Our contract cleaners can't staff the evening floor wash in supermarkets, clinics and stations. We want a commercial floor cleaning robot: it drives itself, scrubs hard floors, leaves them dry and returns to its dock.

1. Volume is 3,000 a year. Works cost should be €7,000 or less.
2. It works for three hours between dock visits, for power as well as water.
3. It carries 30 litres of clean water and has room for 24 litres of dirty water.
4. It cleans a strip at least 400 mm wide and leaves no water behind in bends.
5. It passes an 850 mm doorway and turns round in a 1,200 mm aisle.
6. It is no taller than 1,200 mm, so that people can see over it.
7. Without water it weighs no more than 180 kg. Staff must be able to push it when it is dead.
8. It travels at 1.0 m/s, and climbs and parks on 7 % ramps with both tanks full.
9. People walk around it. If its front touches someone at 0.2 m/s on a level floor, it stops without pushing harder than 100 N. Stop functions meet PL d of ISO 13849-1. The stop button is a standard 22 mm type.
10. It fits our existing dock: 24 V class charging at 30 A through two contacts 30 mm apart, and two water couplings 136 mm apart. All are centred 500 mm above the floor.
11. Cleaners change worn scrubbing parts and take off the water pick-up without tools.
12. It works indoors among detergent, spray and grit. Leaks must not reach the electrics.

We build cleaning machines, with sheet-metal work and assembly in house. Our press is too small for large sheet parts. Large plastic parts are bought in and stray by about 1 mm, and we have no labour for fitting covers by hand.

# The design

**Three hours of power and water**

I start with the energy. Suction takes up to 280 W, scrubbing 210, driving 70, brake coils 30, electronics 70 and pumps 25. That makes 685 W, so I take 700, and three hours need 2,100 Wh. Lead-acid at about 35 Wh/kg and 60 % usable would weigh 100 kg, which the 180 kg limit rules out. A 24 V, 100 Ah lithium iron phosphate pack gives 25.6 × 100 × 0.9 = 2,304 Wh, or 3.3 h, for 23 kg.

Water is harder. At half a litre a minute, three hours use 90 litres, and 30 are allowed. The robot therefore cleans its water and uses it again. Dirty water goes through a basket, a tank, a coarse filter, a pump and a fine filter back to the clean tank. A second pump empties the dirty tank into the dock.

For load cases I take 150 kg empty plus 54 kg of water, 204 kg in all.

**What fits between the wheels**

Two driven wheels and a castor let the robot turn about the middle of its axle. A steered drive wheel in front would also do that, but its motor would stand where the lidar has to look out. From the axle to the bumper's lip is 527 mm, so a turn sweeps 1,054 mm.

One scrubbing disc of 460 mm would reach from the castor past the axle line. Two bought 230 mm discs, 234 mm apart, clean the same width in half the length. They turn in opposite directions, so their side pulls cancel.

The battery is 216 mm wide and stands between the wheel cheeks, which are 316 mm apart inside. That leaves 50 mm a side, too little for a gearmotor, so the motors go inside the wheels. On a 7 % ramp the robot needs 140 N for the slope and about 40 N for rolling. At a wheel radius of 0.1 m that is 9.0 N·m per wheel, against 12 rated and 30 peak. At 115 rpm it does 1.2 m/s.

About three quarters of the weight rests on the driven wheels, 750 N each. The tyre's middle is 69 mm outside the cheek, between two 6204 bearings. The hollow C45 axle sees 750 × 69 / 753 mm³ = 69 MPa at the cheek. The motor lead leaves through its 9 mm bore. Drum and cover are die cast in aluminium, since 6,000 of each a year pay for the dies, and their bearing seats are turned. Two rollers behind the axle, 12 mm off the floor, catch the robot if it rears.

**Keeping brushes and squeegee on the floor**

The brush deck hangs on four equal 150 mm links, so it stays level through its 45 mm lift. It can go 18 mm further down as the bristles wear. A rigid actuator would lift the brushes off every dip, so it presses through two springs. Each is squeezed 20 mm at 2.1 N/mm, 84 N for the pair. With about 15 kg of deck, the floor carries some 230 N. Each brush then needs about 115 N × 0.3 × 0.09 m = 3.1 N·m, of the motor's 4.5.

A fixed squeegee would miss the water in a bend. Mine trails on a pivot, swings 30° each way, and is about 750 mm wide against the brushes' 464. A spring brings it back to the middle when raised. Even if all its 9.5 kg hung at the blade, 364 mm behind the hinge, the actuator at 175 mm would need 194 N. It gives 750, so one bought type serves both lifts.

**A frame of flat plates**

Press tools for large sheet parts are out, and so are their costs. The base plate and cheeks are 8 mm S235 and the upper frame is 5 mm, laser cut, bent where needed, welded and powder coated. Small lugs and links are blanked on our press. The deck stands in spray and is stainless.

The tanks stand on a shelf above the battery, and the robot is still only 1,070 mm tall. They are rotationally moulded in 5 mm HDPE, because blow moulds cost too much at this volume. A blocked suction hose puts about 12 kPa on the dirty tank: 12 kPa × 0.484 × 0.448 m = 2.6 kN on each broad wall. A moulded tube through the middle ties those walls together. Foam pads, squeezed from 12 to 8 mm under the top plate, take up scatter in the tanks' height.

The covers are injection moulded ABS. Thermoforming has cheaper tools, but can't form the screw tubes, ribs and lips that save trimming and fitting. Since large mouldings stray by 1 mm, most of their M5 holes are 6 mm. The front and rear shells lap, and the flanks tuck lips behind both.

**Stopping against a shin**

A rubber safety edge runs round the bumper's lip. A push on the rest of its front moves the whole bumper back on four guides, and a sensor trips after 4 mm. At 0.2 m/s the safety circuit's delay costs 10 mm. The two 16 N·m brakes give 320 N, or 1.57 m/s² at 204 kg, and stop the robot in 13 mm. That makes 27 of the 30 mm travel. The return springs then push with 2 × 0.6 × (19 + 27) = 55 N.

The stop button, edge and bumper sensor all act on one safety controller. It drops two contactors in series, removes wheel torque and lets the spring-applied brakes close. A latching lever behind each tyre frees its brake for pushing, and a sensor blocks the drive while a lever is out.

**Leads, hoses and drips**

The electronics sit in a gasketed box ahead of the tanks. The leads to the deck and cap and the squeegee's suction hose have slack, and the bumper has a coiled lead with a plug. A rubber tray round the tank necks takes spills to the floor, and an aluminium hood covers the battery under the water joints.

**Assembly and service**

The chassis is welded and coated first. Wheel drives, castor, deck, squeegee lift and bumper slide follow. Then come the upper frame, suction motor, tanks and top plate, the box wired on the bench, battery, covers and cap. Brushes, bumper, squeegee and front panel go on last.

To change a brush, the cleaner undoes two thumb screws, draws the bumper forward, twists the brush off under the raised deck and slides it out sideways. Two hand knobs free the squeegee, once its hose is pulled off. The battery leaves at the rear after four door screws and two knobs, with the squeegee lowered, that hose pulled off and the dump hose at the back unclipped.

**Check against the brief**

- Volume: the processes suit 3,000 a year, but the hours for welding and assembly have yet to be worked out. Cost: not costed, so the €7,000 stays open until the parts are quoted. Laser-cut plates, rotational moulds, one actuator type and one pump type serve it.
- Three hours: 3.3 h on estimated loads, to be tested. Whether the filters keep the water usable that long is also to be tested.
- Clean water: 30 litres brim-full at nominal size (680 cm² × 43.8 cm plus the neck). A tank moulded 1 % small holds 29 and misses. Dirty water: missed. The tank holds an estimated 22 litres to its roof, and the float stops suction at about 20. Both tanks, and the upper frame and covers with them, must become 110 mm taller before release: 11 cm × 500 cm² adds 5.5 litres of dirty water, which makes 25.5, or 24.7 in a tank moulded 1 % small, and the clean tank gains more than the litre it can lack. The 24.7 rests on my estimate, so both fills are to be tested, and with a higher and heavier load the empty mass, tipping, ramp torque, stopping distance, the dirty tank's walls under vacuum and the foam's thickness must be worked out again. The model still has the shorter tanks, upper frame and covers.
- Strip: met, 464 mm. The brushes all but meet in the middle, so a streak there is to be tested, as is pick-up in bends.
- Doorway: met, 753 mm over the squeegee. Aisle: met, 1,054 mm. Height: met, 1,070 mm, or 1,180 mm with the taller tanks.
- Mass: not shown yet. My piece-by-piece estimate is 156 kg, which leaves 24 of the 180 kg for harness, hoses and taller tanks, to be weighed. The 150 kg in the load cases is too low, so they must be redone. Pushing: possible with both levers out, but to be tested. A robot that dies at work keeps its brushes and squeegee down, since the lifts lock themselves, and the brushes alone then drag with 230 N × 0.3 = 69 N. Rolling adds 40 N, and the squeegee's drag must still be added.
- Speed: met, 1.2 m/s. Ramp: met with the present tanks, 9.0 of 12 N·m with brushes and squeegee raised, or 10.3 if the robot weighs the full 180 kg empty. Parking needs 14 N·m of the brakes' 32.
- Contact: 55 N by calculation, to be tested. The bumper's own mass, its guides' friction, the delay and the tyres' grip on a wet floor must be worked out before release, since 27 of 30 mm leaves little room. Downhill on a 7 % ramp the slope takes 140 N of the brakes' 320. That leaves 0.88 m/s², and a stop from 0.2 m/s would need 4 + 10 + 23 = 37 mm of the 30. Where the inertial unit finds a descent of more than 2 %, the computer must therefore slow the robot to 0.1 m/s before it can touch anyone, which needs 4 + 5 + 6 = 15 mm. That function isn't in the model yet. At 2 % a stop from 0.2 m/s takes 29 mm, too close on an assumed delay, so the 2 % must come down.
- PL d: parts chosen for it, to be validated. Stop button: met, 22 mm. Dock: met in position, with contacts 30 mm apart and couplings 136 mm apart, all centred at 500 mm. That the contacts and their leads carry 30 A is still to be confirmed.
- Tool-free changes: met for brushes and squeegee, though the bumper has to come forward for a brush. The squeegee's blades are held by screws and need a hex key.
- Leaks: to be tested. The last 15 mm of the battery lie behind the hood, under no water joint. Drips off the hood's front edge land on the base plate, 34 mm behind its opening, and still have to run off, so the plate needs drain holes there. The electronics box's two lower cable entries are open rings and must become membrane plates like the upper one; spray from below needs a test too.
- Detergent and grit: their effect on the covers and polymer bushes isn't shown, and is to be tested with the products the buyer names.

Other trade-offs remain. The dirty tank has no clean-out hatch and is rinsed through its neck. The battery's M6 knobs have only 5 mm of thread. A tank a full 1 % short would sit half a millimetre loose under its foam, and a taller one, 5.6 mm short against 4 mm of squeeze, 1.6 mm, so the foam must become thicker.

design.py (build123d, millimetres) builds the pieces and their assembly, and ends with product, the parts list, where each made piece names the folder of its shop programs. Part 1 of 6:

FILE: design.py
"""Autonomous floor scrubber: two hub drives and a castor, two disc brushes, a trailing squeegee, two tanks. The front is -y."""
import math
from functools import cache

from build123d import *


X, Y, Z = Vector(1, 0, 0), Vector(0, 1, 0), Vector(0, 0, 1)
SIDES = (1, -1)
FOOT = (Align.CENTER, Align.CENTER, Align.MIN)
CLEARANCE = {3: 3.4, 4: 4.5, 5: 5.5, 6: 6.6, 8: 9, 10: 11}  # ISO 273 medium
CLINCH_HOLE = 5.4
CLINCH_NUT = ((CLINCH_HOLE, -0.9, 0), (7.9, 0, 2))  # self-clinching nut M4: shank and body

# Body: height, half width, depth to the front and to the rear, fullness of the front and of the rear
BODY_ROWS = [(150, 290, 327, 322, 2.8, 3.0), (300, 298, 333, 332, 2.8, 2.9), (450, 299, 331, 335, 2.8, 2.7), (600, 294, 319, 330, 2.75, 2.45),
             (750, 282, 299, 318, 2.7, 2.3), (900, 263, 272, 298, 2.6, 2.3), (1050, 238, 238, 270, 2.5, 2.3), (1200, 207, 197, 234, 2.4, 2.3)]
HIP_ROWS = [(140, 293, 330, 300, 3.6, 3.4), (300, 307, 330, 310, 3.6, 3.4), (460, 306, 330, 308, 3.6, 3.1), (620, 283, 330, 295, 3.6, 2.6)]
BODY_LEAN = 0.022  # draft beside the seam
WALL, COLLAR_WALL, SEAM = 3.0, 3.4, 1.0
HEM_Z = 200  # lower edge of the shells, over the lidar slot
RIM_Z, RIM_SLOPE, RIM_ARCH, RIM_REACH = 1009, math.tan(math.radians(16.5)), 21, 260  # the rim rises to the rear, and arches by so much between its ends
RIM_EDGE, RIM_W, RIM_LAP, RIM_PLAY = 7, 13, 4, 1.5  # the shells roll over into the rim, which laps over the collar
WELL_Z, WELL_SLOPE = 965, math.tan(math.radians(15.5))  # the floor of the well
REAR_PULL = 19  # the rear shell leaves its mould so steeply upward, along its rim
WELL_FLOOR = (221, 223, 258, 2.35, 2.3, -30)
WELL_OPENING = (326, 326, 90, -52)  # wide, long, corner, middle
UPSTAND, UPSTAND_T = (18, 8), 2.4  # round the opening: its height at the front, where it ends over the well's outer lip, and at the rear
WELL_DRAIN, WELL_HOSE_AT, WELL_OUTLET, WELL_HOSE, WELL_HOLE = (-70, -239), (-125, -246), (-204, -10), (10, 12), 16
FLANK_EDGE = [(-190, 170), (-128, 376), (-78, 500), (0, 630)]  # y, z of the line between white and dark
WAIST_Z, WAIST_SLOPE = FLANK_EDGE[-1][1], 0.08  # that line round the rear
DOOR_HALF = 170
ARCH = [(-5, 180), (62, 242), (225, 242), (262, 180)]  # y, z of the cut-out in a flank's hem, over the wheel

# Laps of the covers
LAP, LAP_PLAY, SEAM_EAR = 6, 0.3, (263, 15)  # half lap between the shells, and the top plate's ear behind it
TUCK, TUCK_T, TUCK_PLAY, TUCK_ROOT = 7, 2, 0.5, 3  # the flanks' lips behind the shells
LAP_END, COVER_HOLE = 1.5, 6  # room ahead of the tongue, and holes for M5: large mouldings stray by 1
KEEPER_W, KEEPER_T, KEEPER_REACH, KEEPER_RUN = 6, 1.3, 9, 80
FRONT_KEEPERS, REAR_KEEPERS = (250, 340, 430, 520), (700, 760, 820, 930)

# Front recess, panel and camera windows
RECESS_DEPTH, PANEL_TOP, PANEL_HALF, PANEL_FLARE, PANEL_CORNER = 12, 612, 100, math.tan(math.radians(6.5)), 16
RECESS_BLEND, SCOOP_BLEND, PANEL_BLEND, PAD_BLEND = 15, 8, 3, 6
LEDGE_Y, LEDGE_W, PEG_D, PEG_HOLE = -280, 26, 8, 12
SPRUE_HOLE, SPRUE_HOLE_AT, EYE_NOTCH = 7, (0, LEDGE_Y, PANEL_TOP - 6), (50, 600)
DISH_FLOOR, DISH_MOUTH, DISH_DEPTH, DISH_BLEND = (108, 38), (136, 58), 14, 1.5  # round the upper window; its mouth lies ahead of the skin
WINDOW, UPRIGHT_WINDOW, PANE = (70, 20), (68, 15), (84, 28, 2)
UPRIGHT_YAW, UPRIGHT_PITCH, LOWER_PITCH = 20, 20, 35
SONAR_X, SONAR_Y, SONAR_Z, SONAR_PITCH, SONAR_D, BEZEL = 67, -322, 418, 26, 16, (54, 28, 2.5)
SIDE_SONAR = (296, -108, 270)
VENT_LOW, VENT_HIGH, VENT_W, VENT_DEPTH = (-62, 415), (22, 580), 60, 7
LOUVRE_Z, LOUVRE_PITCH, LOUVRES, LOUVRE = 452, 9, 16, (40, 4.5)
DOCK_Y, DOCK_Z, DOCK_PAD, PORT_X, PORT_D = 320, 500, (200, 116), 68, 20
DOCK_WINDOW, DOCK_BRACKET = (180, 98, 10), (206, 106)
DOCK_ROW, REAR_SONAR_X, REAR_PITCH = 46, 58, 35  # the rear sensors, over the dock's fittings

# Cap, in the plane of its top
CAP = Pos(0, 0, 1038) * Rot(6, 0, 0)
CAP_MIDDLE, CAP_FULL = -45, 2.3
CAP_ROWS = [(-150, 224, 225, 202), (-10, 202, 196, 195)]  # height, half width, to the front, to the rear
CAP_EDGE = 10
CAP_CREASE = [(-300, 876), (-206, 927), (-123, 965), (0, 1002), (130, 1022)]  # y, z over the floor; under this line the cap's skirt tucks in
CAP_TUCK, CAP_STEP, CAP_GAP, CAP_SKIRT_END = math.tan(math.radians(12)), 0.4, 0.35, 108
CAP_BOND, CAP_TABS_Y, CAP_TAB = 0.1, (-110, 20), (5, 1.6, 6)  # the skirt's glue line, and the tabs that locate it in the cap: wide, thick, high
POCKET_TOP, POCKET_W, POCKET_H, POCKET_FLOOR, LENS_Z, LENS_D = -17, 116, 74, -214, -48, 12
SCREEN_Y, SCREEN_OPENING, SCREEN_SINK, CAP_SEAM_Y = -42, (238, 144), 8, -150
STOP_AT, KEY_AT, BUTTONS_AT, AERIAL_AT, SPEAKER_AT, MIC_AT = (0, 96), (151, 32), [(158, -70), (160, -26)], (172, 3), (-161, -50), (0, -215)
SWITCH_HOLE, BUTTON_HOLE, AERIAL_HOLE, STOP_TRAVEL = 22.3, 16.2, 10.2, 4  # IEC 60947-5-1
HINGE_X, HINGE_Y, HINGE_Z, HINGE_PITCH, HINGE_T, HINGE_RISE, CAP_OPENS = 45, 186, 1025, 30, 4, 6.5, 90
STAY_Y, STAY_FOLDS = -160, (33, 140)
TONGUE_HALF, TONGUE_BLEND, GUSSET_X, GUSSET_T, GUSSET_H = 80, 2, (-74, -16, 0, 16, 74), 2.2, 21

# Bumper and handle
BUMPER_HALF, BUMPER_DEEP, BUMPER_FULL, BUMPER_MIDDLE, BUMPER_END = 326, 360, 2.2, -30, 110
BUMPER_LOW, BUMPER_SEAT, BUMPER_CREASE, BUMPER_FLANGE, BUMPER_WALL, BUMPER_BLEND = 28, 154, (110, 140), 44, 3.5, 7
BUMPER_TOP = BUMPER_SEAT + BUMPER_WALL
BUMPER_TRAVEL, BUMPER_TRIP = 30, 4
BUMPER_HOLE = 5.5  # under the thumb screws M4, which stand far apart on a moulding
LIP_OUT, LIP_H = 17, 18
HOOP_Y, HOOP_R, HOOP, HOOP_Z, HOOP_ARC, STRUT_ANGLES = -32, 318, (5, 30), 30, 38, (18, 46)  # steel behind the bumper's lip, on each side of the castor
SLIDE_T, SLIDE_PAD, SLIDE_PIN, SLIDE_BUSH, SLIDE_GUIDES = 4, (20, 14), 20, (6, 16, 1.5), [(104, -285), (259, -20)]
SLIDE_Z = BUMPER_SEAT - SLIDE_T
SHOE_T, SHOE_BOSS, SHOE_FLAG, BUMP_SENSOR_AT = 3, (9.5, 5), (16, 12), (144, -241)
RETURN_AT, RETURN_WIRE, RETURN_D, RETURN_COILS, RETURN_FREE, RETURN_FITTED = (226, -100), 1.2, 11, 32, 57, 76  # 23 N for the two, 59 N at the end of the travel
HANDLE_D, HANDLE_WALL, HANDLE_Y, HANDLE_Z, HANDLE_HALF, HANDLE_BEND, HANDLE_DROP, STUB_X, STUB_D = 28, 2, 345, 998, 198, 56, 16, 80, 20
STUB_L = 90

# Chassis and upper frame
BASE_Z, BASE_T, POST_T, FRAME_T, TOP_T, LUG_T = 128, 8, 6, 5, 5, 4
BASE_TOP = BASE_Z + BASE_T
BASE_OPENING, BASE_TAIL = (424, 150, 40), (110, 270)
AXLE_Y, WHEEL_R, TYRE_W, TRACK, WHEEL_ROOM = 120, 100, 55, 470, 270
CHEEK_X, CHEEK_HALF, CHEEK_BEND, CHEEK_FLANGE, CHEEK_BOLT_X = 166, 115, 10, 46, 30
POST_X, POST_Y, POST_W, POST_FLANGE, POST_BOLT = 238, -135, 40, 34, 22
SHELF_Z, TOP_Z = 404, 870
SHELF_TOP = SHELF_Z + FRAME_T
RAIL_X, REAR_Y, BULKHEAD_Y, FRONT_Y = 265, 249, -168, LEDGE_Y + WALL
CABLE_SLOT, CABLE_SLOT_X, CABLE_SLOT_Y, RISER_Y, MOTOR_SLOT = (64, 34), 128, -203, -188, (216, -16)
CASTOR_Y, CASTOR_D, CASTOR_W, CASTOR_TRAIL, CASTOR_HOLES = -276, 100, 32, 28, (80, 60)  # the wheel swivels between the skirts and the pushed-in bumper
TIP_Y, TIP_D, TIP_GAP, TIP_AXLE = 245, 50, 12, (12, 20)  # the anti-tip rollers clear a ramp of 4.6 degrees and land at 5.5
TIP_Z, LEG_X = TIP_GAP + TIP_D / 2, CHEEK_X + BASE_T

# Wheel drive, along its axle from the cheek's outer face
AXLE_D, AXLE_BORE, AXLE_THREAD, AXLE_COLLAR, AXLE_ENDS = 20, 9, 16, 30, (-38, 98)
BOSS_D, BOSS_SPIGOT, BOSS_L = 48, 38, 20
BEARING_D, BEARING_W, BEARINGS_AT = 47, 14, (40, 80)  # 6204, with C3 play for the tight seats
BEARING_SEAT, AXLE_SEAT = BEARING_D - 0.03, AXLE_D - 0.01  # P7 for the turning outer rings, g6 for the standing inner ones
SEAL_BORE, SEAL_D, SEAL_W, SEAL_AT = 28, 40, 7, 32  # DIN 3760
AXLE_KEY, AXLE_KEY_AT, STATOR_KEY, STATOR_KEY_AT, KEY_SINK = (6, 14), -10, (6, 22), 66, 3.5  # DIN 6885
LEAD_SLOT, LEAD_SLOT_AT, LEAD_SLOT_DEPTH = (18, 8), 63.5, 13
CLIP_GROOVE, THREAD_RELIEF, AXLE_BORE_END = (19, 1.3), (13.7, 3), 60  # DIN 471, DIN 76
CLIP_AT = BEARINGS_AT[1] - CLIP_GROOVE[1]
RIM_R, RIM_T, DRUM_R, ROTOR_R, ROTOR_AT, RIM_FACE, DRUM_END, COVER_SCREW_R = 91, 6, 83.4, 79, (52, 84), 44, 96, 86.8
NECK_D, NECK_FLATS, BRAKE_PCD = 46, 42, 96
RELEASE_R, RELEASE_AT, RELEASE_L, RELEASE_TURN, RELEASE_SENSOR_Y, RELEASE_SENSOR = 61, 17, 94, 12, 253, (-28.5, 1.5)
TREAD, TREAD_GROOVES = (3, 2.5), 30
EXTERNAL_CIRCLIP_T = 1.2  # ring thickness
EXTERNAL_CIRCLIP_LUG = 4  # height of the lugs, across the ring
EXTERNAL_CIRCLIP_B = 2.6  # ring's width opposite the gap
EXTERNAL_CIRCLIP_HOLE = 2  # plier holes
EXTERNAL_CIRCLIP_WIDE = 4  # width of a lug, along the ring
EXTERNAL_CIRCLIP_GROOVE = 19  # groove diameter
EXTERNAL_CIRCLIP_GAP = 3.6  # gap between the lugs, fitted

# Brush deck
BRUSH_X, BRUSH_Y, BRUSH_D, BRUSH_TOP, STUD_R, STUD_TURN = 117, -105, 230, 46, 38, 30
DECK_Z, DECK_T, DECK_R, DECK_LIFT = 68, 3, 120, 45
DECK_FLOAT, DECK_GIVE = 5, 20  # how far it follows the floor down, and up against its springs
BRUSH_WEAR = 18  # the actuator lowers the deck by so much as the bristles wear
DECK_TOP = DECK_Z + DECK_T
SHAFT_D, SHAFT_KEY, HUB_H, HUB_T, HUB_R, MOTOR_PCD = 15, (5, 18), 20, 3, 54, 80
BRUSH_MOTOR_D, BRUSH_MOTOR_OFFSET, BRUSH_MOTOR_H = 130, 20, 170
SKIRT_ARC, SKIRT_T, SKIRT_LOW, SKIRT_SCREW_R = 264, 3, BRUSH_WEAR + 5, 111
TOWER_HALF, TOWER_BEND, TOWER_WEB, TOWER_LEG = 28, 4, 15, 30
LINK_L, LINK_W, LINK_T, PIN_D, BUSH_D, BUSH_L = 150, 22, 4, 8, 10, 5.5
PIN_HOLE, LINK_GRIP, EYE_GRIP = PIN_D + 0.2, DECK_T + BUSH_L + 0.7, 31
LINK_DECK_Y, LINK_DECK_Z = -158, (135, 190)
LINK_ANGLE = math.asin(DECK_LIFT / 2 / LINK_L)
LINK_FRAME_Y, LINK_FRAME_Z = LINK_DECK_Y + LINK_L * math.cos(LINK_ANGLE), tuple(z + DECK_LIFT / 2 for z in LINK_DECK_Z)
GUIDE_Y, GUIDE_L, YOKE, EYE_GAP = 28, 80, (30, 80, 25), 22
SPRING_WIRE, SPRING_D, SPRING_COILS, SPRING_FREE, SPRING_FITTED = 1.5, 13, 14, 70, GUIDE_L - YOKE[2] - DECK_FLOAT
YOKE_Z, DECK_STROKE = DECK_TOP + SPRING_FITTED + YOKE[2] / 2, DECK_LIFT + DECK_FLOAT
ACTUATOR_Z, ACTUATOR_SHUT, LUG_W = 364, 180, 28

LIFT_Y, LIFT_Z, LIFT_FRAME_Z, LIFT_T, LIFT_HALF, LIFT_PIN = 40, 108, 80, 8, 100, (-134, 215, 135)
FLOAT_DOWN, FLOAT_UP = 5, 14  # at the actuator's pin; the blades follow the floor twice as far
LIFT_TOP, LIFT_STROKE = LIFT_FRAME_Z + LIFT_T, 23 + FLOAT_DOWN
END_SWITCHES = {"deck": (ACTUATOR_Z - YOKE_Z - DECK_STROKE, ACTUATOR_Z - YOKE_Z + BRUSH_WEAR),  # lengths between an actuator's eyes at which it cuts its own motor
                "squeegee": (ACTUATOR_Z - LIFT_PIN[2] - LIFT_STROKE, ACTUATOR_Z - LIFT_PIN[2])}
CENTRING_Y, CENTRING_WIRE, CENTRING_D, CENTRING_COILS, CENTRING_FREE, CENTRING_FITTED = 175, 2, 14, 40, 104, 130  # 53 N, or 10 N m a radian of swing
SPRING_POST_D, HOOK_H = 10, 8.5
PIVOT_Y, PIVOT_D, PIVOT_L, PIVOT_BOSS_D, SWING = 70, 20, 30, 38, 30
PIVOT_SEAT, PIVOT_FLANGE = 23, 1.5
PIVOT_BOSS_L = PIVOT_L - 2 * PIVOT_FLANGE - 0.2
CARRIER_Z, CARRIER_T, ARM_T, ARM_HALF, STOP_PIN, STOP_REACH = 60, 4, 10, 30, (20, 23), 100
ARM_Z = CARRIER_Z + CARRIER_T
ARM_FLARE = (327, 367)  # y from and to: raised and at its stops, the arm's fork passes behind the brake levers
BLADE_ARCS = {"front": (-207, 575, -1), "rear": (-96, 500, 1)}  # centre y, radius of the blade's seat, side on which the blade lies
SQUEEGEE_HALF, LAYER_T = 372, {"wall": 2, "blade": 3, "strap": 1.5}
LAYER_HOLE, BLADE_SLOT = {"wall": CLINCH_HOLE, "strap": CLEARANCE[4]}, (5, 11)
LAYER_Z = {"wall": (20, CARRIER_Z), "blade": (0, 56), "strap": (15, 57)}  # in use the blades are set 3 lower, and their lips bend back on the floor
BLADE_SCREW_X, BLADE_SCREW_Z, NOTCH_X, NOTCH = (-345, -210, -70, 70, 210, 345), 36, (-240, -160, -80, 0, 80, 160, 240), (6, 10)
SIGHT_X, SIGHT_Z, SIGHT = 318, 42, (14, 20)  # window in the front strap
SPIGOT_Y, SPIGOT_D, SPIGOT_WALL, SPIGOT_L, SPIGOT_LEAN = 386, 32, 1.5, 55, 40
KNOB_AT, ROLLER_AT, ROLLER_D = (70, 381), (220, 394), 40
VALVE_AT, VALVE_D, VALVE_ENDS, VALVE_BACK, VALVE_LEVER = (289, 194, 166), 22, (-52, 14), 14, 46
VALVE_RIBS, SPOUT_DROP, SPOUT_LEAN, SPOUT_TURN, SPOUT_L, SPOUT_HOSE = (-14, -4, 6), 26, 43, -56, 108, (9, 12)  # the drain hose slants forward and outward, to end ahead of the squeegee

# Tanks and water
TANK_WALL, TANK_DRAFT, TANK_EDGE, FOOT_D, FOOT_H, NECK_H, NECK_RIM = 5, 1, 12, 62, 14, 35, 15
TANK_PLAY = 4  # rotational mouldings stray by 1%
TIE_D, TIE_DRAFT, TIE_DISH, TIE_FLARE = 60, 5, 5, 80  # a moulded tube through the recovery tank's middle holds its broad walls apart against the vacuum
PAD_T, LOWER_PAD, UPPER_PAD, UPPER_PAD_T, UPPER_PAD_FITTED = 5, (92, 72), (72, 36), 12, 8
FOAM_T, FOAM_FITTED, GASKET_W = 8, 5.5, 11
TANK_Z = SHELF_TOP + PAD_T
TANK_H = TOP_Z - UPPER_PAD_FITTED - TANK_Z
TAP_HOLE, TAP_D, DUMP_HOLE, BUSH_SQUEEZE = 20, 16, 36, 0.5
TANKS = {"recovery": {"at": (0, -91), "size": (484, 138), "corner": 30, "grooves": (-128, 128), "groove depth": 26, "neck": (0, 0, 214, 96), "feet": [(176, 0), (-176, 0)],
                      "outlets": (TAP_HOLE, DUMP_HOLE), "pads": [(-171, 0), (171, 0)], "tied": True},
         "clean": {"at": (-70, 112), "size": (304, 258), "corner": 100, "grooves": (10,), "groove depth": 6, "neck": (-30, -60, 80, 80), "feet": [(-60, -70), (95, 70)],
                   "outlets": (TAP_HOLE, TAP_HOLE), "pads": [(-70, 40), (95, -10)], "tied": False}}
LID_T, LID_H, LID_POST, LID_PORT_X, LID_KNOB_X, HOSE_D = 2.5, 24, 75, 48, 130, 32
DUMP_BORE, DUMP_DROP, DUMP_BEND, DUMP_BODY, TAIL_L = 25, 63, 22, 46, 24
DUMP_POST_AT, DUMP_POST, DUMP_CLIP_FOOT = (-140, REAR_Y, 823), 35, 10  # the dump hose hangs up the back, with its mouth over the tank's highest water
DUMP_AT = (DUMP_POST_AT[0], REAR_Y + DUMP_POST + DUMP_CLIP_FOOT + DUMP_BODY / 2, DUMP_POST_AT[2] - DUMP_BODY / 2)
DUMP_Z, DUMP_NOTCH = TANK_Z - FOOT_H - DUMP_DROP, (258, 320, 390)  # the notch's y, from z and to z
HOSE_CLAMP_Y, HOSE_CLAMP_POST, HOSE_CLAMP_EAR, HOSE_CLAMP_T = 195, 20, 28, 2
NECK_Z = TANK_Z + TANK_H + NECK_H
LID_Z = NECK_Z + FOAM_FITTED  # the knobs run down their studs until the lid's stop rib lies on the neck, whatever the tank's height
STANDPIPE, DOWNPIPE = 65, 25  # the ball shuts the standpipe with the water 44 under the tank's roof
CAGE_R, CAGE_H, CAGE_T, CAGE_SCREW_X, CAGE_BARS, BALL_D = (27, 21), 150, 2, 37, 6, 40
BASKET_ROWS = [(CAGE_T, -70, 0, 30), (-40, -69, -1, 29), (-150, -40, -3, 27)]  # height over the neck, x from, x to, half width
BASKET_SLOT, BASKET_SLOTS, BASKET_PITCH = 1.3, 13, 3.5
SPILL_OUTLINE = [(-150, -152), (150, -152), (150, -4), (88, -4), (60, 106), (-150, 106)]
SPILL_T, SPILL_RIM, SPILL_COLLAR, SPILL_DRAIN, SPILL_OUTLET, SPILL_HOSE, SPILL_HOLE = 2.5, 18, 13, (126, -24), (138, 45), (20, 25), 28
TURBINE_AT, TURBINE_H, TURBINE_FEET_R, HORN_Z, MUFFLER_AT, MUFFLER_TURN = (160, 80), 195, 62, 140, (125, 198), -50
HORN_X, HORN_D, HORN_BORE, CUFF_BEND, CUFF_L, CUFF_T, BAND = 50, 40, 34, 28, 18, 4, (9, 0.7)
BUFFER_D, BUFFER_H, BUFFER_STUD = 20, 15, 18
PUMP_HOLES, FILTER_Y, FILTER_PITCH, SOLENOID_AT = (70, 46), -238, 66, (0, -20)

# Electrics
BATTERY, BATTERY_Y, TRAY_T = (216, 250, 214), 141, 2
BATTERY_EAR, BATTERY_HOLE, BATTERY_KNOB = (310, 6, 40), 8, (140, 315)  # its ears lie on the rear frame's legs, with room round the M6 knobs for the frames to stray by 1
HOOD, HOOD_T, HOOD_Z, HOOD_FALL, HOOD_RIM, HOOD_TAB = (212, 245), 2, 368, 2, 8, (110, 58)  # over the battery; it falls toward the front
BOX_SIZE, BOX_T, BOX_Z, BOX_POST = (350, 320, 60), 2, 595, (160, 145)
BOX_GASKET_T, BOX_GASKET_FITTED, BOX_GASKET_W, BOX_EAVES = 3, 2, 9, 3
MODULES = {"Computer": ((-82, 85), (136, 96, 36)), "Converter": ((-122, -5), (56, 50, 26)), "Safety relay": ((-38, -5), (56, 44, 30)), "Inertial unit": ((36, -5), (36, 36, 16)),
           "Router": ((116, -5), (70, 46, 22)), "Wheel driver": ((-102, -82), (100, 70, 34)), "Brush driver": ((102, -82), (100, 70, 34)),
           "Contactor": ((0, -49), (44, 36, 32)), "Fuse holder": ((0, -137), (70, 34, 32))}
CONTACTOR_PITCH = 44
RELAY_ROWS = {-13: {"brake 1": 4, "brake 0": 4, "release 1": 3, "driver": 4, "supply": 4, "contactor 1": 3, "contactor 0": 3},
              13: {"stop button": 4, "control": 3, "board": 3, "state": 3, "release 0": 3, "bumper": 3, "edge": 3}}
SOCKETS = {  # x, y, z on the module, and the lead's diameter
    "Computer": {"supply": (-40, -38, 36, 4), "lidar": (2, -48, 22, 5), "inertial": (68, -40, 10, 3), "router": (68, -28, 24, 4), "screen": (68, -14, 24, 6), "board": (68, 0, 24, 3),
                 "rear camera": (56, -38, 36, 4), **{f"camera {k}": (68, 40 - 10 * k, 24, 4) for k in range(4)}},
    "Converter": {"in": (0, -16, 26, 4), "out": (0, 16, 26, 4)},
    "Safety relay": {which: (8 * (k - 3), y, 30, d) for y, row in RELAY_ROWS.items() for k, (which, d) in enumerate(row.items())},
    "Inertial unit": {"computer": (0, 18, 10, 3)},
    "Router": {"computer": (-24, 13, 22, 4), "aerial": (35, 13, 14, 3)},
    "Wheel driver": {"bus": (50, 11, 12, 3), "relay": (26, 26, 34, 4), "battery": (-45, -35, 23, 3), **{f"motor {k}": (-23 - 10 * k, -35, 23, 7) for k in (0, 1)}},
    "Brush driver": {"bus": (-50, 11, 12, 3), "board": (-24, 26, 34, 3), **{f"motor {k}": (18 + 12 * k, -35, 23, 7) for k in range(3)}},
    "Contactor": {"coil": (-15, -4, 32, 3)},
    "Fuse holder": {"plus": (-35, 7, 23, 8), "minus": (-35, -7, 23, 8), "converter": (-28, 8, 32, 4), "relay": (-18, 8, 32, 4), "key switch": (18, 8, 32, 5), "board": (28, 8, 32, 4)}}
BAR_W, BAR_T, BAR_Z = 14, 2, 36  # bus bars of 28 mm2, on terminal posts M5
TERMINALS = {"Fuse holder": [(0, 10), (0, -10)], "Contactor": [(0, 10), (0, -10)], "Wheel driver": [(42, 5), (42, -27)], "Brush driver": [(-42, 5), (-42, -27)]}  # plus and minus, or out and in
LOOM = {"left light": 2.5, "recovery level": 3, "clean level": 3, "aerial": 3, "buttons": 3, "stop button": 4, "key switch": 5, "screen": 6, "right light": 2.5}
LOOM_X, CAMERA_LEADS_X = {name: 6.8 * (k - 4) for k, name in enumerate(LOOM)}, (0, 8, 16, 24)
GLAND_ROW = 9  # from the middle of a cable entry plate to each row of holes
BOARD, BOARD_AT, BOARD_HOLES, STANDOFF_H, PLUG_TOP = (150, 104, 1.6), (86, 82), (140, 94), 8, 10
PLUG_ROWS = {-40: ["left sonars", "drain pump", "squeegee actuator", "dosing pump", "front sonars", "water valve", "deck actuator", "recycling pump", "relay state", "right sonars"],
             40: ["recovery level", "clean level", "left light", "right light", "buttons", "computer", "safety relay", "CAN", "supply"]}
PLUGS = {name: (round((k - (len(row) - 1) / 2) * 126 / len(row), 1), y) for y, row in PLUG_ROWS.items() for k, name in enumerate(row)}
PLUGS.update({"relay control": (-52, 14), "rear sonars": (-58, -6)})
CAMERA, CAMERA_HOLES, CAMERA_BACK, BRACKET_T = (90, 25, 25), 45, 31, 2
LIDAR_AT, LIDAR_H = (0, -235, 254), 86


def spots(points, way):
    """Places at the points, each with its z along way."""
    return [Plane(Vector(p), z_dir=way).location for p in points]


def paired(points):
    """The points, and their mirror images across the middle plane."""
    return [(s * p[0], *p[1:]) for s in SIDES for p in points]


def aimed(point, yaw, pitch, upright=False):
    """Place of a sensor that looks forward along its z, turned outward by yaw and down by pitch."""
    return Pos(point) * Rot(0, 0, yaw) * Rot(90 + pitch, 0, 0) * Rot(0, 0, 90 * upright)


def oval(half, front, rear, front_full, rear_full, middle=0, lean=0, count=32):
    """Points round a plan outline; a fullness of 2 is an ellipse."""
    points = []
    for k in range(count):
        c, s = -math.cos(math.tau * k / count), -math.sin(math.tau * k / count)
        full, deep = (front_full, front) if s < 0 else (rear_full, rear)
        r = (abs(c) ** full + abs(s) ** full) ** (-1 / full)
        points.append(((half - lean * abs(deep * r * s)) * r * c, middle + deep * r * s))
    return points


def bumper_plan(inset, count=36):
    return oval(BUMPER_HALF - inset, BUMPER_DEEP - inset, BUMPER_DEEP - inset, BUMPER_FULL, BUMPER_FULL, BUMPER_MIDDLE, count=count)


def panel_half(z):
    return PANEL_HALF + (PANEL_TOP - z) * PANEL_FLARE


def rim_height(y, drop=0):
    return RIM_Z + RIM_SLOPE * y - RIM_ARCH * (y / RIM_REACH) ** 2 - drop


def well_height(y, drop=0):
    return WELL_Z + WELL_SLOPE * y - drop


# Places on the covers
UPPER_EYE, LOWER_EYE = aimed((0, -282, 803), 0, 0), aimed((0, -287, 572), 0, LOWER_PITCH)
UPRIGHT_EYES = [aimed((s * 160, -226, 819), s * UPRIGHT_YAW, UPRIGHT_PITCH, True) for s in SIDES]
EYES = [UPPER_EYE, *UPRIGHT_EYES, LOWER_EYE]
FRONT_SONARS = [aimed((s * SONAR_X, SONAR_Y, SONAR_Z), 0, 0) for s in SIDES]
SIDE_SONARS = [aimed(p, s * 90, 0) for s, p in zip(SIDES, paired([SIDE_SONAR]))]
FLANK_SCREWS = [place for s in SIDES for place in spots([(s * x, y, z) for x, y, z in (
    (279, -154, 232), (290, -113, 372), (295, -64, 495), (292, 0, 604), (290, 165, 268), (295, 165, 380))], X * s)]
LEDGE_SCREWS = spots(paired([(panel_half(z) - LEDGE_W / 2, LEDGE_Y, z) for z in (230, 585)]), -Y)
PANEL_PEGS = spots(paired([(panel_half(z) - LEDGE_W / 2, LEDGE_Y + WALL, z) for z in (270, 545)]), -Y)
SHELL_PEGS = spots(paired([(239, BULKHEAD_Y + FRAME_T, 696)]), Y)
REAR_SCREWS = spots(paired([(120, REAR_Y + WALL, 710), (100, REAR_Y + WALL, 850)]), Y)
CORNER_SCREWS, CORNER_POST = [place for s in SIDES for place in spots([(s * 291, 16, 651)], X * s)], 22
DOOR_SCREWS = spots(paired([(140, REAR_Y + WALL, z) for z in (245, 600)]), Y)
COLLAR_POSTS = [(183, -40, 60), (110, 182, 120)]  # x, y, length
COLLAR_SCREWS = spots(paired([(x, y, TOP_Z + TOP_T + h + COLLAR_WALL) for x, y, h in COLLAR_POSTS]), Z)
BUMPER_SCREWS, SHOE_SCREWS = spots(paired([(282, -12, BUMPER_TOP)]), Z), spots(paired([(165, -309, BUMPER_TOP), (188, -292, BUMPER_TOP)]), Z)
HINGES = [Pos(s * HINGE_X, HINGE_Y, HINGE_Z) for s in SIDES]
HINGE_SCREWS = {way: [h * Pos(s * HINGE_PITCH / 2, way * HINGE_PITCH / 2, HINGE_T) for h in HINGES for s in SIDES] for way in SIDES}
SCREEN_SCREWS = spots(paired([(80, SCREEN_Y + s * 90, -SCREEN_SINK - 6) for s in SIDES]), -Z)
HANDLE_SCREWS = spots(paired([(STUB_X, REAR_Y - FRAME_T, HANDLE_Z)]), -Y)
STRIP_LEAD = spots([(60, -386, BUMPER_LOW + LIP_H / 2)], -Y)[0]
COIL_END, GRIP = Vector(STRIP_LEAD.position.X, -346, SLIDE_Z - 7), (20, 10)
LIGHT_LEADS = spots(paired([(WELL_FLOOR[0] - 3.5, WELL_FLOOR[-1], well_height(WELL_FLOOR[-1]))]), Z)
DOCK = aimed((0, DOCK_Y, DOCK_Z), 180, 0)
DOCK_FACE = DOCK * Pos(0, 0, -WALL - SEAM)
PORTS = [DOCK_FACE * Pos(s * PORT_X, 0) for s in SIDES]
DOCK_MIDDLE, REAR_EYE = DOCK * Pos(0, DOCK_ROW / 2), DOCK_FACE * Pos(0, DOCK_ROW)
REAR_SONARS = [REAR_EYE * Pos(s * REAR_SONAR_X, 0) for s in SIDES]
CHARGE_SCREWS = [DOCK_FACE * Pos(s * 34, 0, -WALL) * Rot(180, 0, 0) for s in SIDES]

# Places inside
FLIP = Rot(180, 0, 0)
CHEEKS = [Pos(s * CHEEK_X, AXLE_Y, WHEEL_R) * Rot(0, 0, 90 - 90 * s) for s in SIDES]
ALONG_AXLE = Plane((0, 0, 0), x_dir=Z, z_dir=X).location
WHEELS = [cheek * ALONG_AXLE for cheek in CHEEKS]
POSTS = [Pos(s * POST_X, POST_Y, BASE_TOP) * Rot(0, 0, 90 - 90 * s) for s in SIDES]
CASTOR = Pos(0, CASTOR_Y, BASE_Z)
BRUSHES = [Pos(s * BRUSH_X, BRUSH_Y, 0) * Rot(0, 0, 90 - 90 * s) for s in SIDES]
BOX = Pos(0, BULKHEAD_Y - BOX_T, BOX_Z) * Rot(90, 0, 0)
LID = Pos(*TANKS["recovery"]["at"], LID_Z)


def on(parents, places):
    """The places, repeated on each parent."""
    return [parent * place for parent in parents for place in (places if isinstance(places, list) else [places])]


def circle_of(radius, count, z=0.0, start=0):
    return [Rot(0, 0, start + 360 * k / count) * Pos(radius, 0, z) for k in range(count)]


def grid_of(wide, long, z=0.0):
    return [Pos(a * wide / 2, b * long / 2, z) for a in SIDES for b in (SIDES if long else (0,))]


def on_tanks(what, z):
    return [Pos(*tank["at"], z) * Pos(p) for tank in TANKS.values() for p in tank[what]]


def on_blade(which, x, z, depth):
    """A place on a blade's arc, depth off its seat and facing away from it."""
    centre, radius, side = BLADE_ARCS[which]
    out = Vector(x, math.sqrt(radius ** 2 - x ** 2)) / radius
    return Plane(Vector(0, centre, z) + out * (radius + side * depth), x_dir=Z, z_dir=out * side).location


def flank_screws(length):
    """The places at which a screw of that length just passes the side rail."""
    return [p for p in FLANK_SCREWS if 0 <= length - (abs(round(p.position.X)) - RAIL_X + FRAME_T) < 5]


def module_holes(size, z=3):
    return grid_of(size[0] + 12, size[1] - 20 if size[1] > 60 else 0, z)


def socket_place(name, which):
    """A module's socket, facing out of the side or top on which it lies."""
    (wide, long, high), (x, y, z, _) = MODULES[name][1], SOCKETS[name][which]
    return spots([(x, y, z)], Z if z == high else X * x if abs(x) == wide / 2 else Y * y)[0]


BRAKE_HOLES = on(circle_of(BRAKE_PCD / 2, 3, -BASE_T), FLIP)
COVER_HOLES = on(circle_of(COVER_SCREW_R, 6, BEARINGS_AT[0]), FLIP)
READER_HOLES = [Pos(s * 6, 40, 78) for s in SIDES]
RELEASES = [Pos(p) for p in paired([(CHEEK_X + RELEASE_AT, AXLE_Y + RELEASE_R, WHEEL_R)])]
TIP_AXLES = [spots([(s * LEG_X, TIP_Y, TIP_Z)], X * s)[0] for s in SIDES]
STRUTS = [Pos(0, HOOP_Y) * Rot(0, 0, s * a - 90) for s in SIDES for a in STRUT_ANGLES]
HOOPS = [Pos(0, HOOP_Y, HOOP_Z) * Rot(0, 0, s * sum(STRUT_ANGLES) / 2 - HOOP_ARC / 2 - 90) for s in SIDES]
SLIDE_PADS = spots(paired([(*p, BASE_TOP) for p in SLIDE_GUIDES]), Z)
RETURN_SPRINGS = spots(paired([(*RETURN_AT, SLIDE_Z + SLIDE_T / 2)]), Y)
RETURN_POSTS = spots(paired([(RETURN_AT[0], RETURN_AT[1] - SPRING_POST_D / 2, BASE_TOP)]), Z)
BUMP_SENSOR, BUMP_SENSOR_HOLES = Pos(*BUMP_SENSOR_AT, BASE_TOP), [Pos(x, 0, 3) for x in (-15, -27)]
RELEASE_SENSORS = [spots([(s * LEG_X, RELEASE_SENSOR_Y, WHEEL_R)], X * s)[0] for s in SIDES]
CHEEK_HOLES = [Pos(CHEEK_BOLT_X, y, SHELF_TOP - WHEEL_R) for y in (-85, 0, 85)]
CHEEK_PUMP = Plane((0, 0, 160), x_dir=-Y, z_dir=X).location
PUMP_FEET = grid_of(*PUMP_HOLES, 4)
SHELF_PUMP = Pos(-157, -30, SHELF_Z) * FLIP
PUMPS = [*on(CHEEKS, CHEEK_PUMP), SHELF_PUMP]  # recycling, drain, dosing
POST_FEET = [Pos(POST_BOLT, s * POST_W / 4, POST_T) for s in SIDES]
POST_HEADS = [Pos(-POST_BOLT, s * POST_W / 4, SHELF_TOP - BASE_TOP) for s in SIDES]
CASTOR_BOLTS = on([CASTOR], on(grid_of(*CASTOR_HOLES, -3), FLIP))
MOTOR_HOLES = on(circle_of(MOTOR_PCD / 2, 4, DECK_Z), FLIP)
SKIRT_HOLES = [Rot(0, 0, a) * Pos(SKIRT_SCREW_R, 0, DECK_TOP + SKIRT_T) for a in (-120, -40, 40, 120)]
NOZZLES = spots(paired([(BRUSH_X - 48, BRUSH_Y - 48, DECK_TOP)]), Z)
GUIDES = [Pos(0, BRUSH_Y + s * GUIDE_Y, DECK_TOP) for s in SIDES]
LINKS = [Plane((s * (TOWER_HALF + 1), LINK_FRAME_Y, z), x_dir=(0, -math.cos(LINK_ANGLE), -math.sin(LINK_ANGLE)), z_dir=X * s).location for z in LINK_FRAME_Z for s in SIDES]
ACTUATORS = [Plane((0, BRUSH_Y, ACTUATOR_Z), x_dir=Y, z_dir=-Z).location, Plane((*LIFT_PIN[:2], ACTUATOR_Z), x_dir=-Y, z_dir=-Z).location]
ROD_EYES = [Pos(0, 0, z - ACTUATOR_Z) * a for a, z in zip(ACTUATORS, (YOKE_Z, LIFT_PIN[2]))]
LIFT_HINGES = [Plane((s * LIFT_HALF, LIFT_Y, LIFT_Z), x_dir=Z, z_dir=X * -s).location for s in SIDES]
SWING_STOPS = [Pos(0, PIVOT_Y, LIFT_TOP) * Rot(0, 0, -s * SWING) * Pos(s * (ARM_HALF + STOP_PIN[0] / 2), STOP_REACH) for s in SIDES]
CENTRING = spots([(0, CENTRING_Y, ARM_Z + ARM_T + HOOK_H)], Y)[0]
SPRING_POST = Pos(0, CENTRING_Y + CENTRING_FITTED + SPRING_POST_D / 2, ARM_Z + ARM_T)
SQUEEGEE_KNOBS = spots(paired([(*KNOB_AT, ARM_Z + ARM_T)]), Z)
ROLLERS = [Pos(p) for p in paired([(*ROLLER_AT, CARRIER_Z)])]
ROLLER_HOLES = grid_of(32, 0, CARRIER_T)
BLADE_SCREWS = {which: [on_blade(which, x, BLADE_SCREW_Z, LAYER_T["blade"] + LAYER_T["strap"]) for x in BLADE_SCREW_X] for which in BLADE_ARCS}
SPIGOT = Pos(0, SPIGOT_Y, ARM_Z) * Rot(SPIGOT_LEAN, 0, 0)
VALVE_HOLES = spots([(0, VALVE_BACK + BASE_T, z) for z in (-8, 8)], Y)
TURBINE = Pos(*TURBINE_AT, SHELF_TOP + BUFFER_H)
TURBINE_FEET = circle_of(TURBINE_FEET_R, 3)
MUFFLER, MUFFLER_HOLES = Pos(*MUFFLER_AT, SHELF_TOP), circle_of(47, 2, 4, MUFFLER_TURN)
EXHAUST = Pos(TURBINE_AT[0] + HORN_X - CUFF_BEND, MUFFLER_AT[1] - CUFF_BEND, TURBINE.position.Z + HORN_Z)  # the middle of the elbow's bend
CUFFS = [Plane(at * CUFF_BEND, x_dir=Z, z_dir=way).location for at, way in ((X, -Y), (Y, -X))]
FILTERS = [Pos(k * FILTER_PITCH, FILTER_Y, SHELF_Z) for k in (-1, 0, 1)]  # strainer, coarse, fine
FILTER_HOLES, COCK = [Pos(s * 16, -14, FRAME_T) for s in SIDES], spots([(0, -28, -15)], -Y)[0]
SOLENOID, SOLENOID_HOLES = Pos(*SOLENOID_AT, SHELF_Z) * FLIP, circle_of(30, 2, 4, -30)
CAGES = [LID * Pos(s * LID_PORT_X, 0) for s in SIDES]
CAGE_HOLES = on(grid_of(2 * CAGE_SCREW_X, 0, -CAGE_T), FLIP)
LID_KNOBS = grid_of(2 * LID_KNOB_X, 0, LID_H)
PROBES = on_tanks("pads", TANK_Z + TANK_H)[::2]
TOP_FRONT_SCREWS = spots(paired([(80, RISER_Y, TOP_Z + TOP_T + BRACKET_T)]), Z)
TOP_REAR_SCREWS = spots(paired([(70, REAR_Y, TOP_Z + 22)]), Y)
BATTERY_PLACE = Pos(0, BATTERY_Y, BASE_TOP + TRAY_T)
BATTERY_KNOBS = spots(paired([(BATTERY_KNOB[0], REAR_Y + BATTERY_EAR[1], BATTERY_KNOB[1])]), Y)
HOOD_PLACE = Pos(0, REAR_Y - HOOD_T, HOOD_Z + 2 * HOOD_T) * Rot(HOOD_FALL, 0, 0) * Pos(0, 0, -2 * HOOD_T)
HOOD_SCREWS = spots(paired([(40, REAR_Y + HOOD_T, 420)]), Y)
LIDAR_HOLES = circle_of(24, 3, LUG_T, 90)
LIDAR_BRACKET_SCREWS = spots(paired([(38, FRONT_Y, 230)]), -Y)
LOWER_BRACKET_SCREWS = spots(paired([(22, FRONT_Y, 630)]), -Y)
CAMERA_SCREWS = on(grid_of(CAMERA_HOLES, 0, -CAMERA_BACK - BRACKET_T), FLIP)
BOX_POSTS = grid_of(2 * BOX_POST[0], 2 * BOX_POST[1])
MODULE_PLACES = {name: [Pos(x, y - k * CONTACTOR_PITCH) for k in range(2 if name == "Contactor" else 1)] for name, ((x, y), _) in MODULES.items()}
MODULE_SCREWS = [hole for name, (_, size) in MODULES.items() for hole in on(MODULE_PLACES[name], module_holes(size))]

TERMINAL_POSTS = {name: on(MODULE_PLACES[name], [Pos(*p, BAR_Z) for p in posts]) for name, posts in TERMINALS.items()}
LINK_BARS = [TERMINAL_POSTS["Fuse holder"][0], TERMINAL_POSTS["Contactor"][2]]
FORK_BARS = [TERMINAL_POSTS["Contactor"][0] * Rot(0, 0, 180), TERMINAL_POSTS["Fuse holder"][1]]  # plus, minus
CONNECTORS, CONNECTOR_HOLES = [Pos(-75, -215, BASE_TOP) * Rot(0, 0, 90), Pos(33, -232, SHELF_TOP)], grid_of(26, 0, 4)  # safety edge, front sonars
CONNECTOR_NOSE = spots([(0, -7, 11)], -Y)[0]
BOARD_POSTS = on([Pos(BOARD_AT)], grid_of(*BOARD_HOLES))
BOX_SLOTS = [Plane((x, s * BOX_SIZE[1] / 2, BULKHEAD_Y - BOX_T - CABLE_SLOT_Y), x_dir=X, z_dir=Y * -s).location for x, s in ((CABLE_SLOT_X, -1), (-CABLE_SLOT_X, -1), (0, 1))]
SHELF_SLOTS = [Pos(s * CABLE_SLOT_X, CABLE_SLOT_Y, SHELF_Z) for s in SIDES] + [Pos(*MOTOR_SLOT, SHELF_Z)]
PUMP_PORTS = spots([(28, s * 10, 36) for s in SIDES], X)
FILTER_PORTS, COARSE_PORTS = spots([(s * 12, 28, -16) for s in SIDES], Y), spots([(x, 28, -16) for x in (15, 0, -15)], Y)
SOLENOID_PORTS = spots([(-17, 0, 36)], -X) + spots([(s * 8, 14, 36) for s in SIDES], Y)
TAP_PORTS = spots([(9, 0, -13)], X) + spots([(0, 9, -13)], Y)
SUMPS = on_tanks("feet", TANK_Z - FOOT_H)
TAPS = [SUMPS[k] * Rot(0, 0, a) for k, a in ((0, 180), (2, 0), (3, -90))]  # used water out, clean water out, clean water in
CLAMP_HOLES = spots([(0, s * (HOSE_CLAMP_Y - AXLE_Y), DUMP_Z - HOSE_CLAMP_EAR - WHEEL_R) for s in SIDES], X)  # both cheeks are alike; the left one uses its rear hole
CLAMP_POST = Plane((CHEEKS[1] * CLAMP_HOLES[1]).position, x_dir=Z, z_dir=-X).location
CLAMP_RING = Pos(HOSE_CLAMP_EAR, 0, HOSE_CLAMP_POST + HOSE_CLAMP_T + HOSE_D / 2 + 2) * Rot(90, 0, 0)
DUMP_KNEE = (CLAMP_POST * CLAMP_RING).position - Y * 50
DUMP_TAP = Plane(SUMPS[1].position, x_dir=DUMP_KNEE + Z * DUMP_DROP - SUMPS[1].position, z_dir=Z).location
DUMP_CLIP = Pos(DUMP_POST_AT) * Rot(-90, 0, 0) * Pos(0, 0, DUMP_POST)
DUMP_STEM = Pos(0, 0, DUMP_BODY / 2) * Rot(-90, 0, 0)
VALVE_PORT, VALVE_STEM = Pos(0, 0, VALVE_ENDS[1]), Rot(0, -90, 0)
VALVE_OUTLET = Pos(0, 0, -SPOUT_DROP) * Rot(0, 0, SPOUT_TURN) * Rot(0, 180 - SPOUT_LEAN, 0) * Pos(0, 0, 24)
HOSE_DROPS = [Vector(TURBINE_AT), Vector(0, 278)]  # where the air hose and the suction hose run down
HOSE_STEP_Y, HOSE_STEP_Z = 296, (460, 380)  # under the dock's bracket the suction hose steps back, to pass between the battery and the door
ELBOWS = [Plane(p.position + Z * LID_T, x_dir=(d.X - p.position.X, d.Y - p.position.Y, 0), z_dir=Z).location for p, d in zip(CAGES, HOSE_DROPS)]
HANDLE, PIVOT, STOP = Pos(0, HANDLE_Y, HANDLE_Z), Pos(0, PIVOT_Y, ARM_Z + ARM_T), CAP * Pos(*STOP_AT, 1)
PIVOT_BOSS = PIVOT * Pos(0, 0, (PIVOT_L - PIVOT_BOSS_L) / 2)
UNDER_PANEL = Pos(0, 0, -WALL) * FLIP
CONTROL = BOX * Pos(*BOARD_AT, STANDOFF_H - BOX_T)
LINK_PINS = on(on(LINKS, [Pos(), Pos(LINK_L, 0)]) + LIFT_HINGES, Pos(0, 0, BUSH_L - 0.8))
EYE_PINS = spots([p.position + X * EYE_GRIP / 2 for p in ACTUATORS + ROD_EYES], X)


def lugs(eyes, way):
    """A lug on each side of an actuator's eye, with its foot toward way."""
    return [Plane(eye + X * s * (EYE_GAP + LUG_T) / 2, x_dir=way, z_dir=X).location for eye in eyes for s in SIDES]


# ---------------------------------------------------------------- features that many pieces share

def bore(places, d, depth, above=0.0):
    """Holes in the part being built, from each place down its z."""
    with Locations(*[p * Pos(0, 0, -depth) for p in places]):
        Cylinder(d / 2, depth + above, align=FOOT, mode=Mode.SUBTRACT)


def tapers(places, d, start, end, draft=1.0):
    """A drafted pin at each place: d across at start along its z, growing toward end."""
    grown = d / 2 + abs(end - start) * math.tan(math.radians(draft))
    return [p * Solid.make_cone(d / 2, grown, abs(end - start), Plane((0, 0, start), z_dir=Z * (end - start))) for p in places]


def ring(points):
    return Wire([Edge.make_spline([Vector(p) for p in points], periodic=True, parameters=list(range(len(points) + 1)))])


def bow(points):
    """The front two thirds of a plan outline, closed by a straight line."""
    count = len(points)
    front = [Vector(points[k]) for k in range(-count // 9, count // 2 + count // 9 + 1)]
    return Wire([Edge.make_spline(front, parameters=list(range(len(front)))), Edge.make_line(front[-1], front[0])])


def rounded(long, wide, corner=None):
    """Outline of a rounded rectangle; without a corner, very nearly a slot."""
    face = Face.make_rect(long, wide)
    return face.fillet_2d(corner or wide / 2 - 0.5, face.vertices()).outer_wire()


def funnel(floor, floor_size, mouth, mouth_size, wall=0.0):
    """The room of a scoop from its floor to its mouth, grown by wall."""
    grow = lambda size, by: rounded(size[0] + 2 * by, size[1] + 2 * by, size[2] + by if len(size) > 2 else None)
    return Solid.make_loft([floor * Pos(0, 0, -wall) * grow(floor_size, 0.6 * wall), mouth * grow(mouth_size, 1.25 * wall)], True)


def mound(place, size, deep, flare, wall=0.0):
    """A flat pad at the place, with flanks that spread behind it, shrunk by wall."""
    long, wide, corner = size[0] - 1.6 * wall, size[1] - 1.6 * wall, size[2] - 0.8 * wall
    return Solid.make_loft([place * Pos(0, 0, -wall) * rounded(long, wide, corner),
                            place * Pos(0, 0, -wall - deep) * rounded(long + 2 * flare, wide + 2 * flare, corner + flare)], True)


def across(points, curve=(), reach=600):
    """A prism right through the robot along x, on an outline of (y, z): a smooth curve first, then corners."""
    curve, points = ([Vector(-reach, y, z) for y, z in row] for row in (curve, points))
    chain = [curve[-1], *points, curve[0]] if curve else [*points, points[0]]
    edges = [Edge.make_line(a, b) for a, b in zip(chain, chain[1:])] + ([Edge.make_spline(curve)] if curve else [])
    return Solid.extrude(Face(Wire(edges)), X * 2 * reach)


def block(x0, x1, y0, y1, z0, z1):
    return Solid.make_box(x1 - x0, y1 - y0, z1 - z0, Plane((x0, y0, z0)))


# ---------------------------------------------------------------- the skin

@cache
def skin(inset, hip=False):
    return Solid.make_loft([ring([(x, y, z) for x, y in oval(half - inset, front - inset, rear - inset, *full, lean=BODY_LEAN)])
                            for z, half, front, rear, *full in (HIP_ROWS if hip else BODY_ROWS)])


def rim_points(height, inset):
    """Where the skin, drawn in by inset, lies at that height over the rim."""
    rows, points = BODY_ROWS[-3:], []
    for k in range(32):
        z = RIM_Z
        for _ in range(6):
            shares = [math.prod((z - b[0]) / (a[0] - b[0]) for b in rows if b is not a) for a in rows]
            half, front, rear, *full = (sum(w * r[i] for w, r in zip(shares, rows)) for i in range(1, 6))
            x, y = oval(half - inset, front - inset, rear - inset, *full, lean=BODY_LEAN)[k]
            z = rim_height(y, -height)
        points.append(Vector(x, y, z))
    return points


def over_rim(drop):
    return across([(400, 1400), (-400, 1400)], [(y, rim_height(y, drop)) for y in range(-400, 401, 100)])


def over_well(drop):
    return across([(y, well_height(y, drop)) for y in (-500, 500)] + [(500, 1400), (-500, 1400)])


def flared(low, high, start, end):
    """A solid ruled through two rings of points, between two heights over the well's floor."""
    over = lambda p: p.Z - well_height(p.Y)
    return Solid.make_loft([ring([a + (b - a) * ((h - over(a)) / (over(b) - over(a))) for a, b in zip(low, high)]) for h in (start, end)], True)


@cache
def rimmed(wall):
    """The skin, rolled over into the rim."""
    body = skin(wall).cut(over_rim(1.05 * wall)).solid()
    return body.fillet(RIM_EDGE - wall, [edge for edge in body.edges() if edge.bounding_box().min.Z > TOP_Z])


def rim_opening(grow=0.0):
    """The room inside the rim, which widens upward."""
    return flared(rim_points(-WALL, RIM_W - grow), rim_points(0, RIM_W - grow - 0.7), 8, 60)


def under_waist(shift):
    return across([(y, WAIST_Z + WAIST_SLOPE * y + shift) for y in (-500, 500)] + [(500, 0), (-500, 0)])


def behind_seam(shift):
    """All that lies behind the front shell's edge, moved rearward by shift."""
    edge = [(y + shift, z) for y, z in FLANK_EDGE]
    return across([(shift, 1400), (600, 1400), (600, 0), (edge[0][0], 0)], edge)


def under_hem(shift=0.0):
    return block(-600, 600, -600, 600, 0, HEM_Z + shift)


def panel_outline(grow, y, low=100):
    top = PANEL_TOP + grow
    face = Face(Wire.make_polygon([(s * (panel_half(z) + grow), y, z) for s, z in ((1, low), (1, top), (-1, top), (-1, low))]))
    return face.fillet_2d(max(PANEL_CORNER + grow, 5), face.vertices().group_by(Axis.Z)[-1]).outer_wire()


def panel_prism(grow, low=100):
    return Solid.extrude(Face(panel_outline(grow, -400, low)), Y * 180)


def broadest(body):
    return body.faces().sort_by(SortBy.AREA)[-1]


def blend(body, radius):
    """Rounds the rims of the scoops, troughs and pads that lie within the skin."""
    body = body.solid()
    return body.fillet(radius, [edge for rim in broadest(body).inner_wires() for edge in rim.edges()])


@cache
def front_body(wall):
    """The front with its recess, the pocket behind the panel, and three camera scoops, at a depth of wall under the surface."""
    bevel = Solid.make_loft([panel_outline(grow + 1.4 * wall, y) for grow, y in ((62, -350), (4, -288))], True)
    pocket = Solid.make_loft([panel_outline(grow + wall, y) for grow, y in ((2, -350), (0.5, LEDGE_Y + wall))], True)
    scoops = [funnel(eye, (78, 22), aimed((s * 163, -268, 795), s * 23, -12, True), (154, 54), wall) for s, eye in zip(SIDES, UPRIGHT_EYES)]
    body = rimmed(wall).cut(bevel.cut(skin(RECESS_DEPTH + wall))).cut(pocket).cut(*scoops).solid()
    recess_rim = [edge for edge in broadest(body).outer_wire().edges() if edge.center().Y < LEDGE_Y and HEM_Z < edge.center().Z < TOP_Z]
    body = blend(body.fillet(RECESS_BLEND - wall, recess_rim), SCOOP_BLEND - wall)
    body = body.cut(funnel(UPPER_EYE, DISH_FLOOR, UPPER_EYE * Pos(0, 0, DISH_DEPTH), DISH_MOUTH, wall)).solid()
    return body if wall else body.fillet(DISH_BLEND, broadest(body).inner_wires().sort_by_distance(UPPER_EYE.position)[0].edges())


def window_cut(eye, size):
    """A window's opening, along the mould's pull."""
    return Solid.extrude(Pos(0, -2, 0) * eye * Face(rounded(*size)), Y * 9)


def seam_strips(*stations):
    """A strip in each side wall where the shells meet, lofted through (y, depth of its outer face, depth of its inner face)."""
    seam = next(edge for edge in skin(0).edges() if not edge.is_closed)
    sides = [[Pos(depth, y) * seam for depth in depths] for y, *depths in stations]
    strip = Solid.make_loft([Wire([a, Edge.make_line(a @ 1, b @ 1), b, Edge.make_line(b @ 0, a @ 0)]) for a, b in sides], True)
    return [strip, strip.mirror(Plane.YZ)]


def keepers(y, z, depth, way, rise=0):
    """A rib inside each side edge of a shell, rising to the rear with its mould's pull. From y its finger reaches along way, depth under the skin, and hooks behind the neighbour's lip."""
    x = max(p.X for p, _ in skin(depth).find_intersection_points(Axis((0, y, z), X)))
    plan = [(0, 0), (0.1, KEEPER_REACH - 4), (2, KEEPER_REACH), (KEEPER_W, KEEPER_REACH), (KEEPER_W + 1.5, -KEEPER_RUN), (-10, -KEEPER_RUN), (-10, 0)]
    ends = [(KEEPER_REACH, KEEPER_T / 2), (-KEEPER_RUN, KEEPER_T / 2 + 0.9)]
    wedge = across([(y + way * run, z + s * half) for s in SIDES for run, half in ends[::s]])
    rib = Solid.extrude(Pos(0, 0, z - 5) * outline([(x - inward, y + way * run) for inward, run in plan]), Z * 10) & wedge
    rib = rib.rotate(Axis((0, y, z), X), rise) & skin(WALL - 1)
    return [rib, rib.mirror(Plane.YZ)]
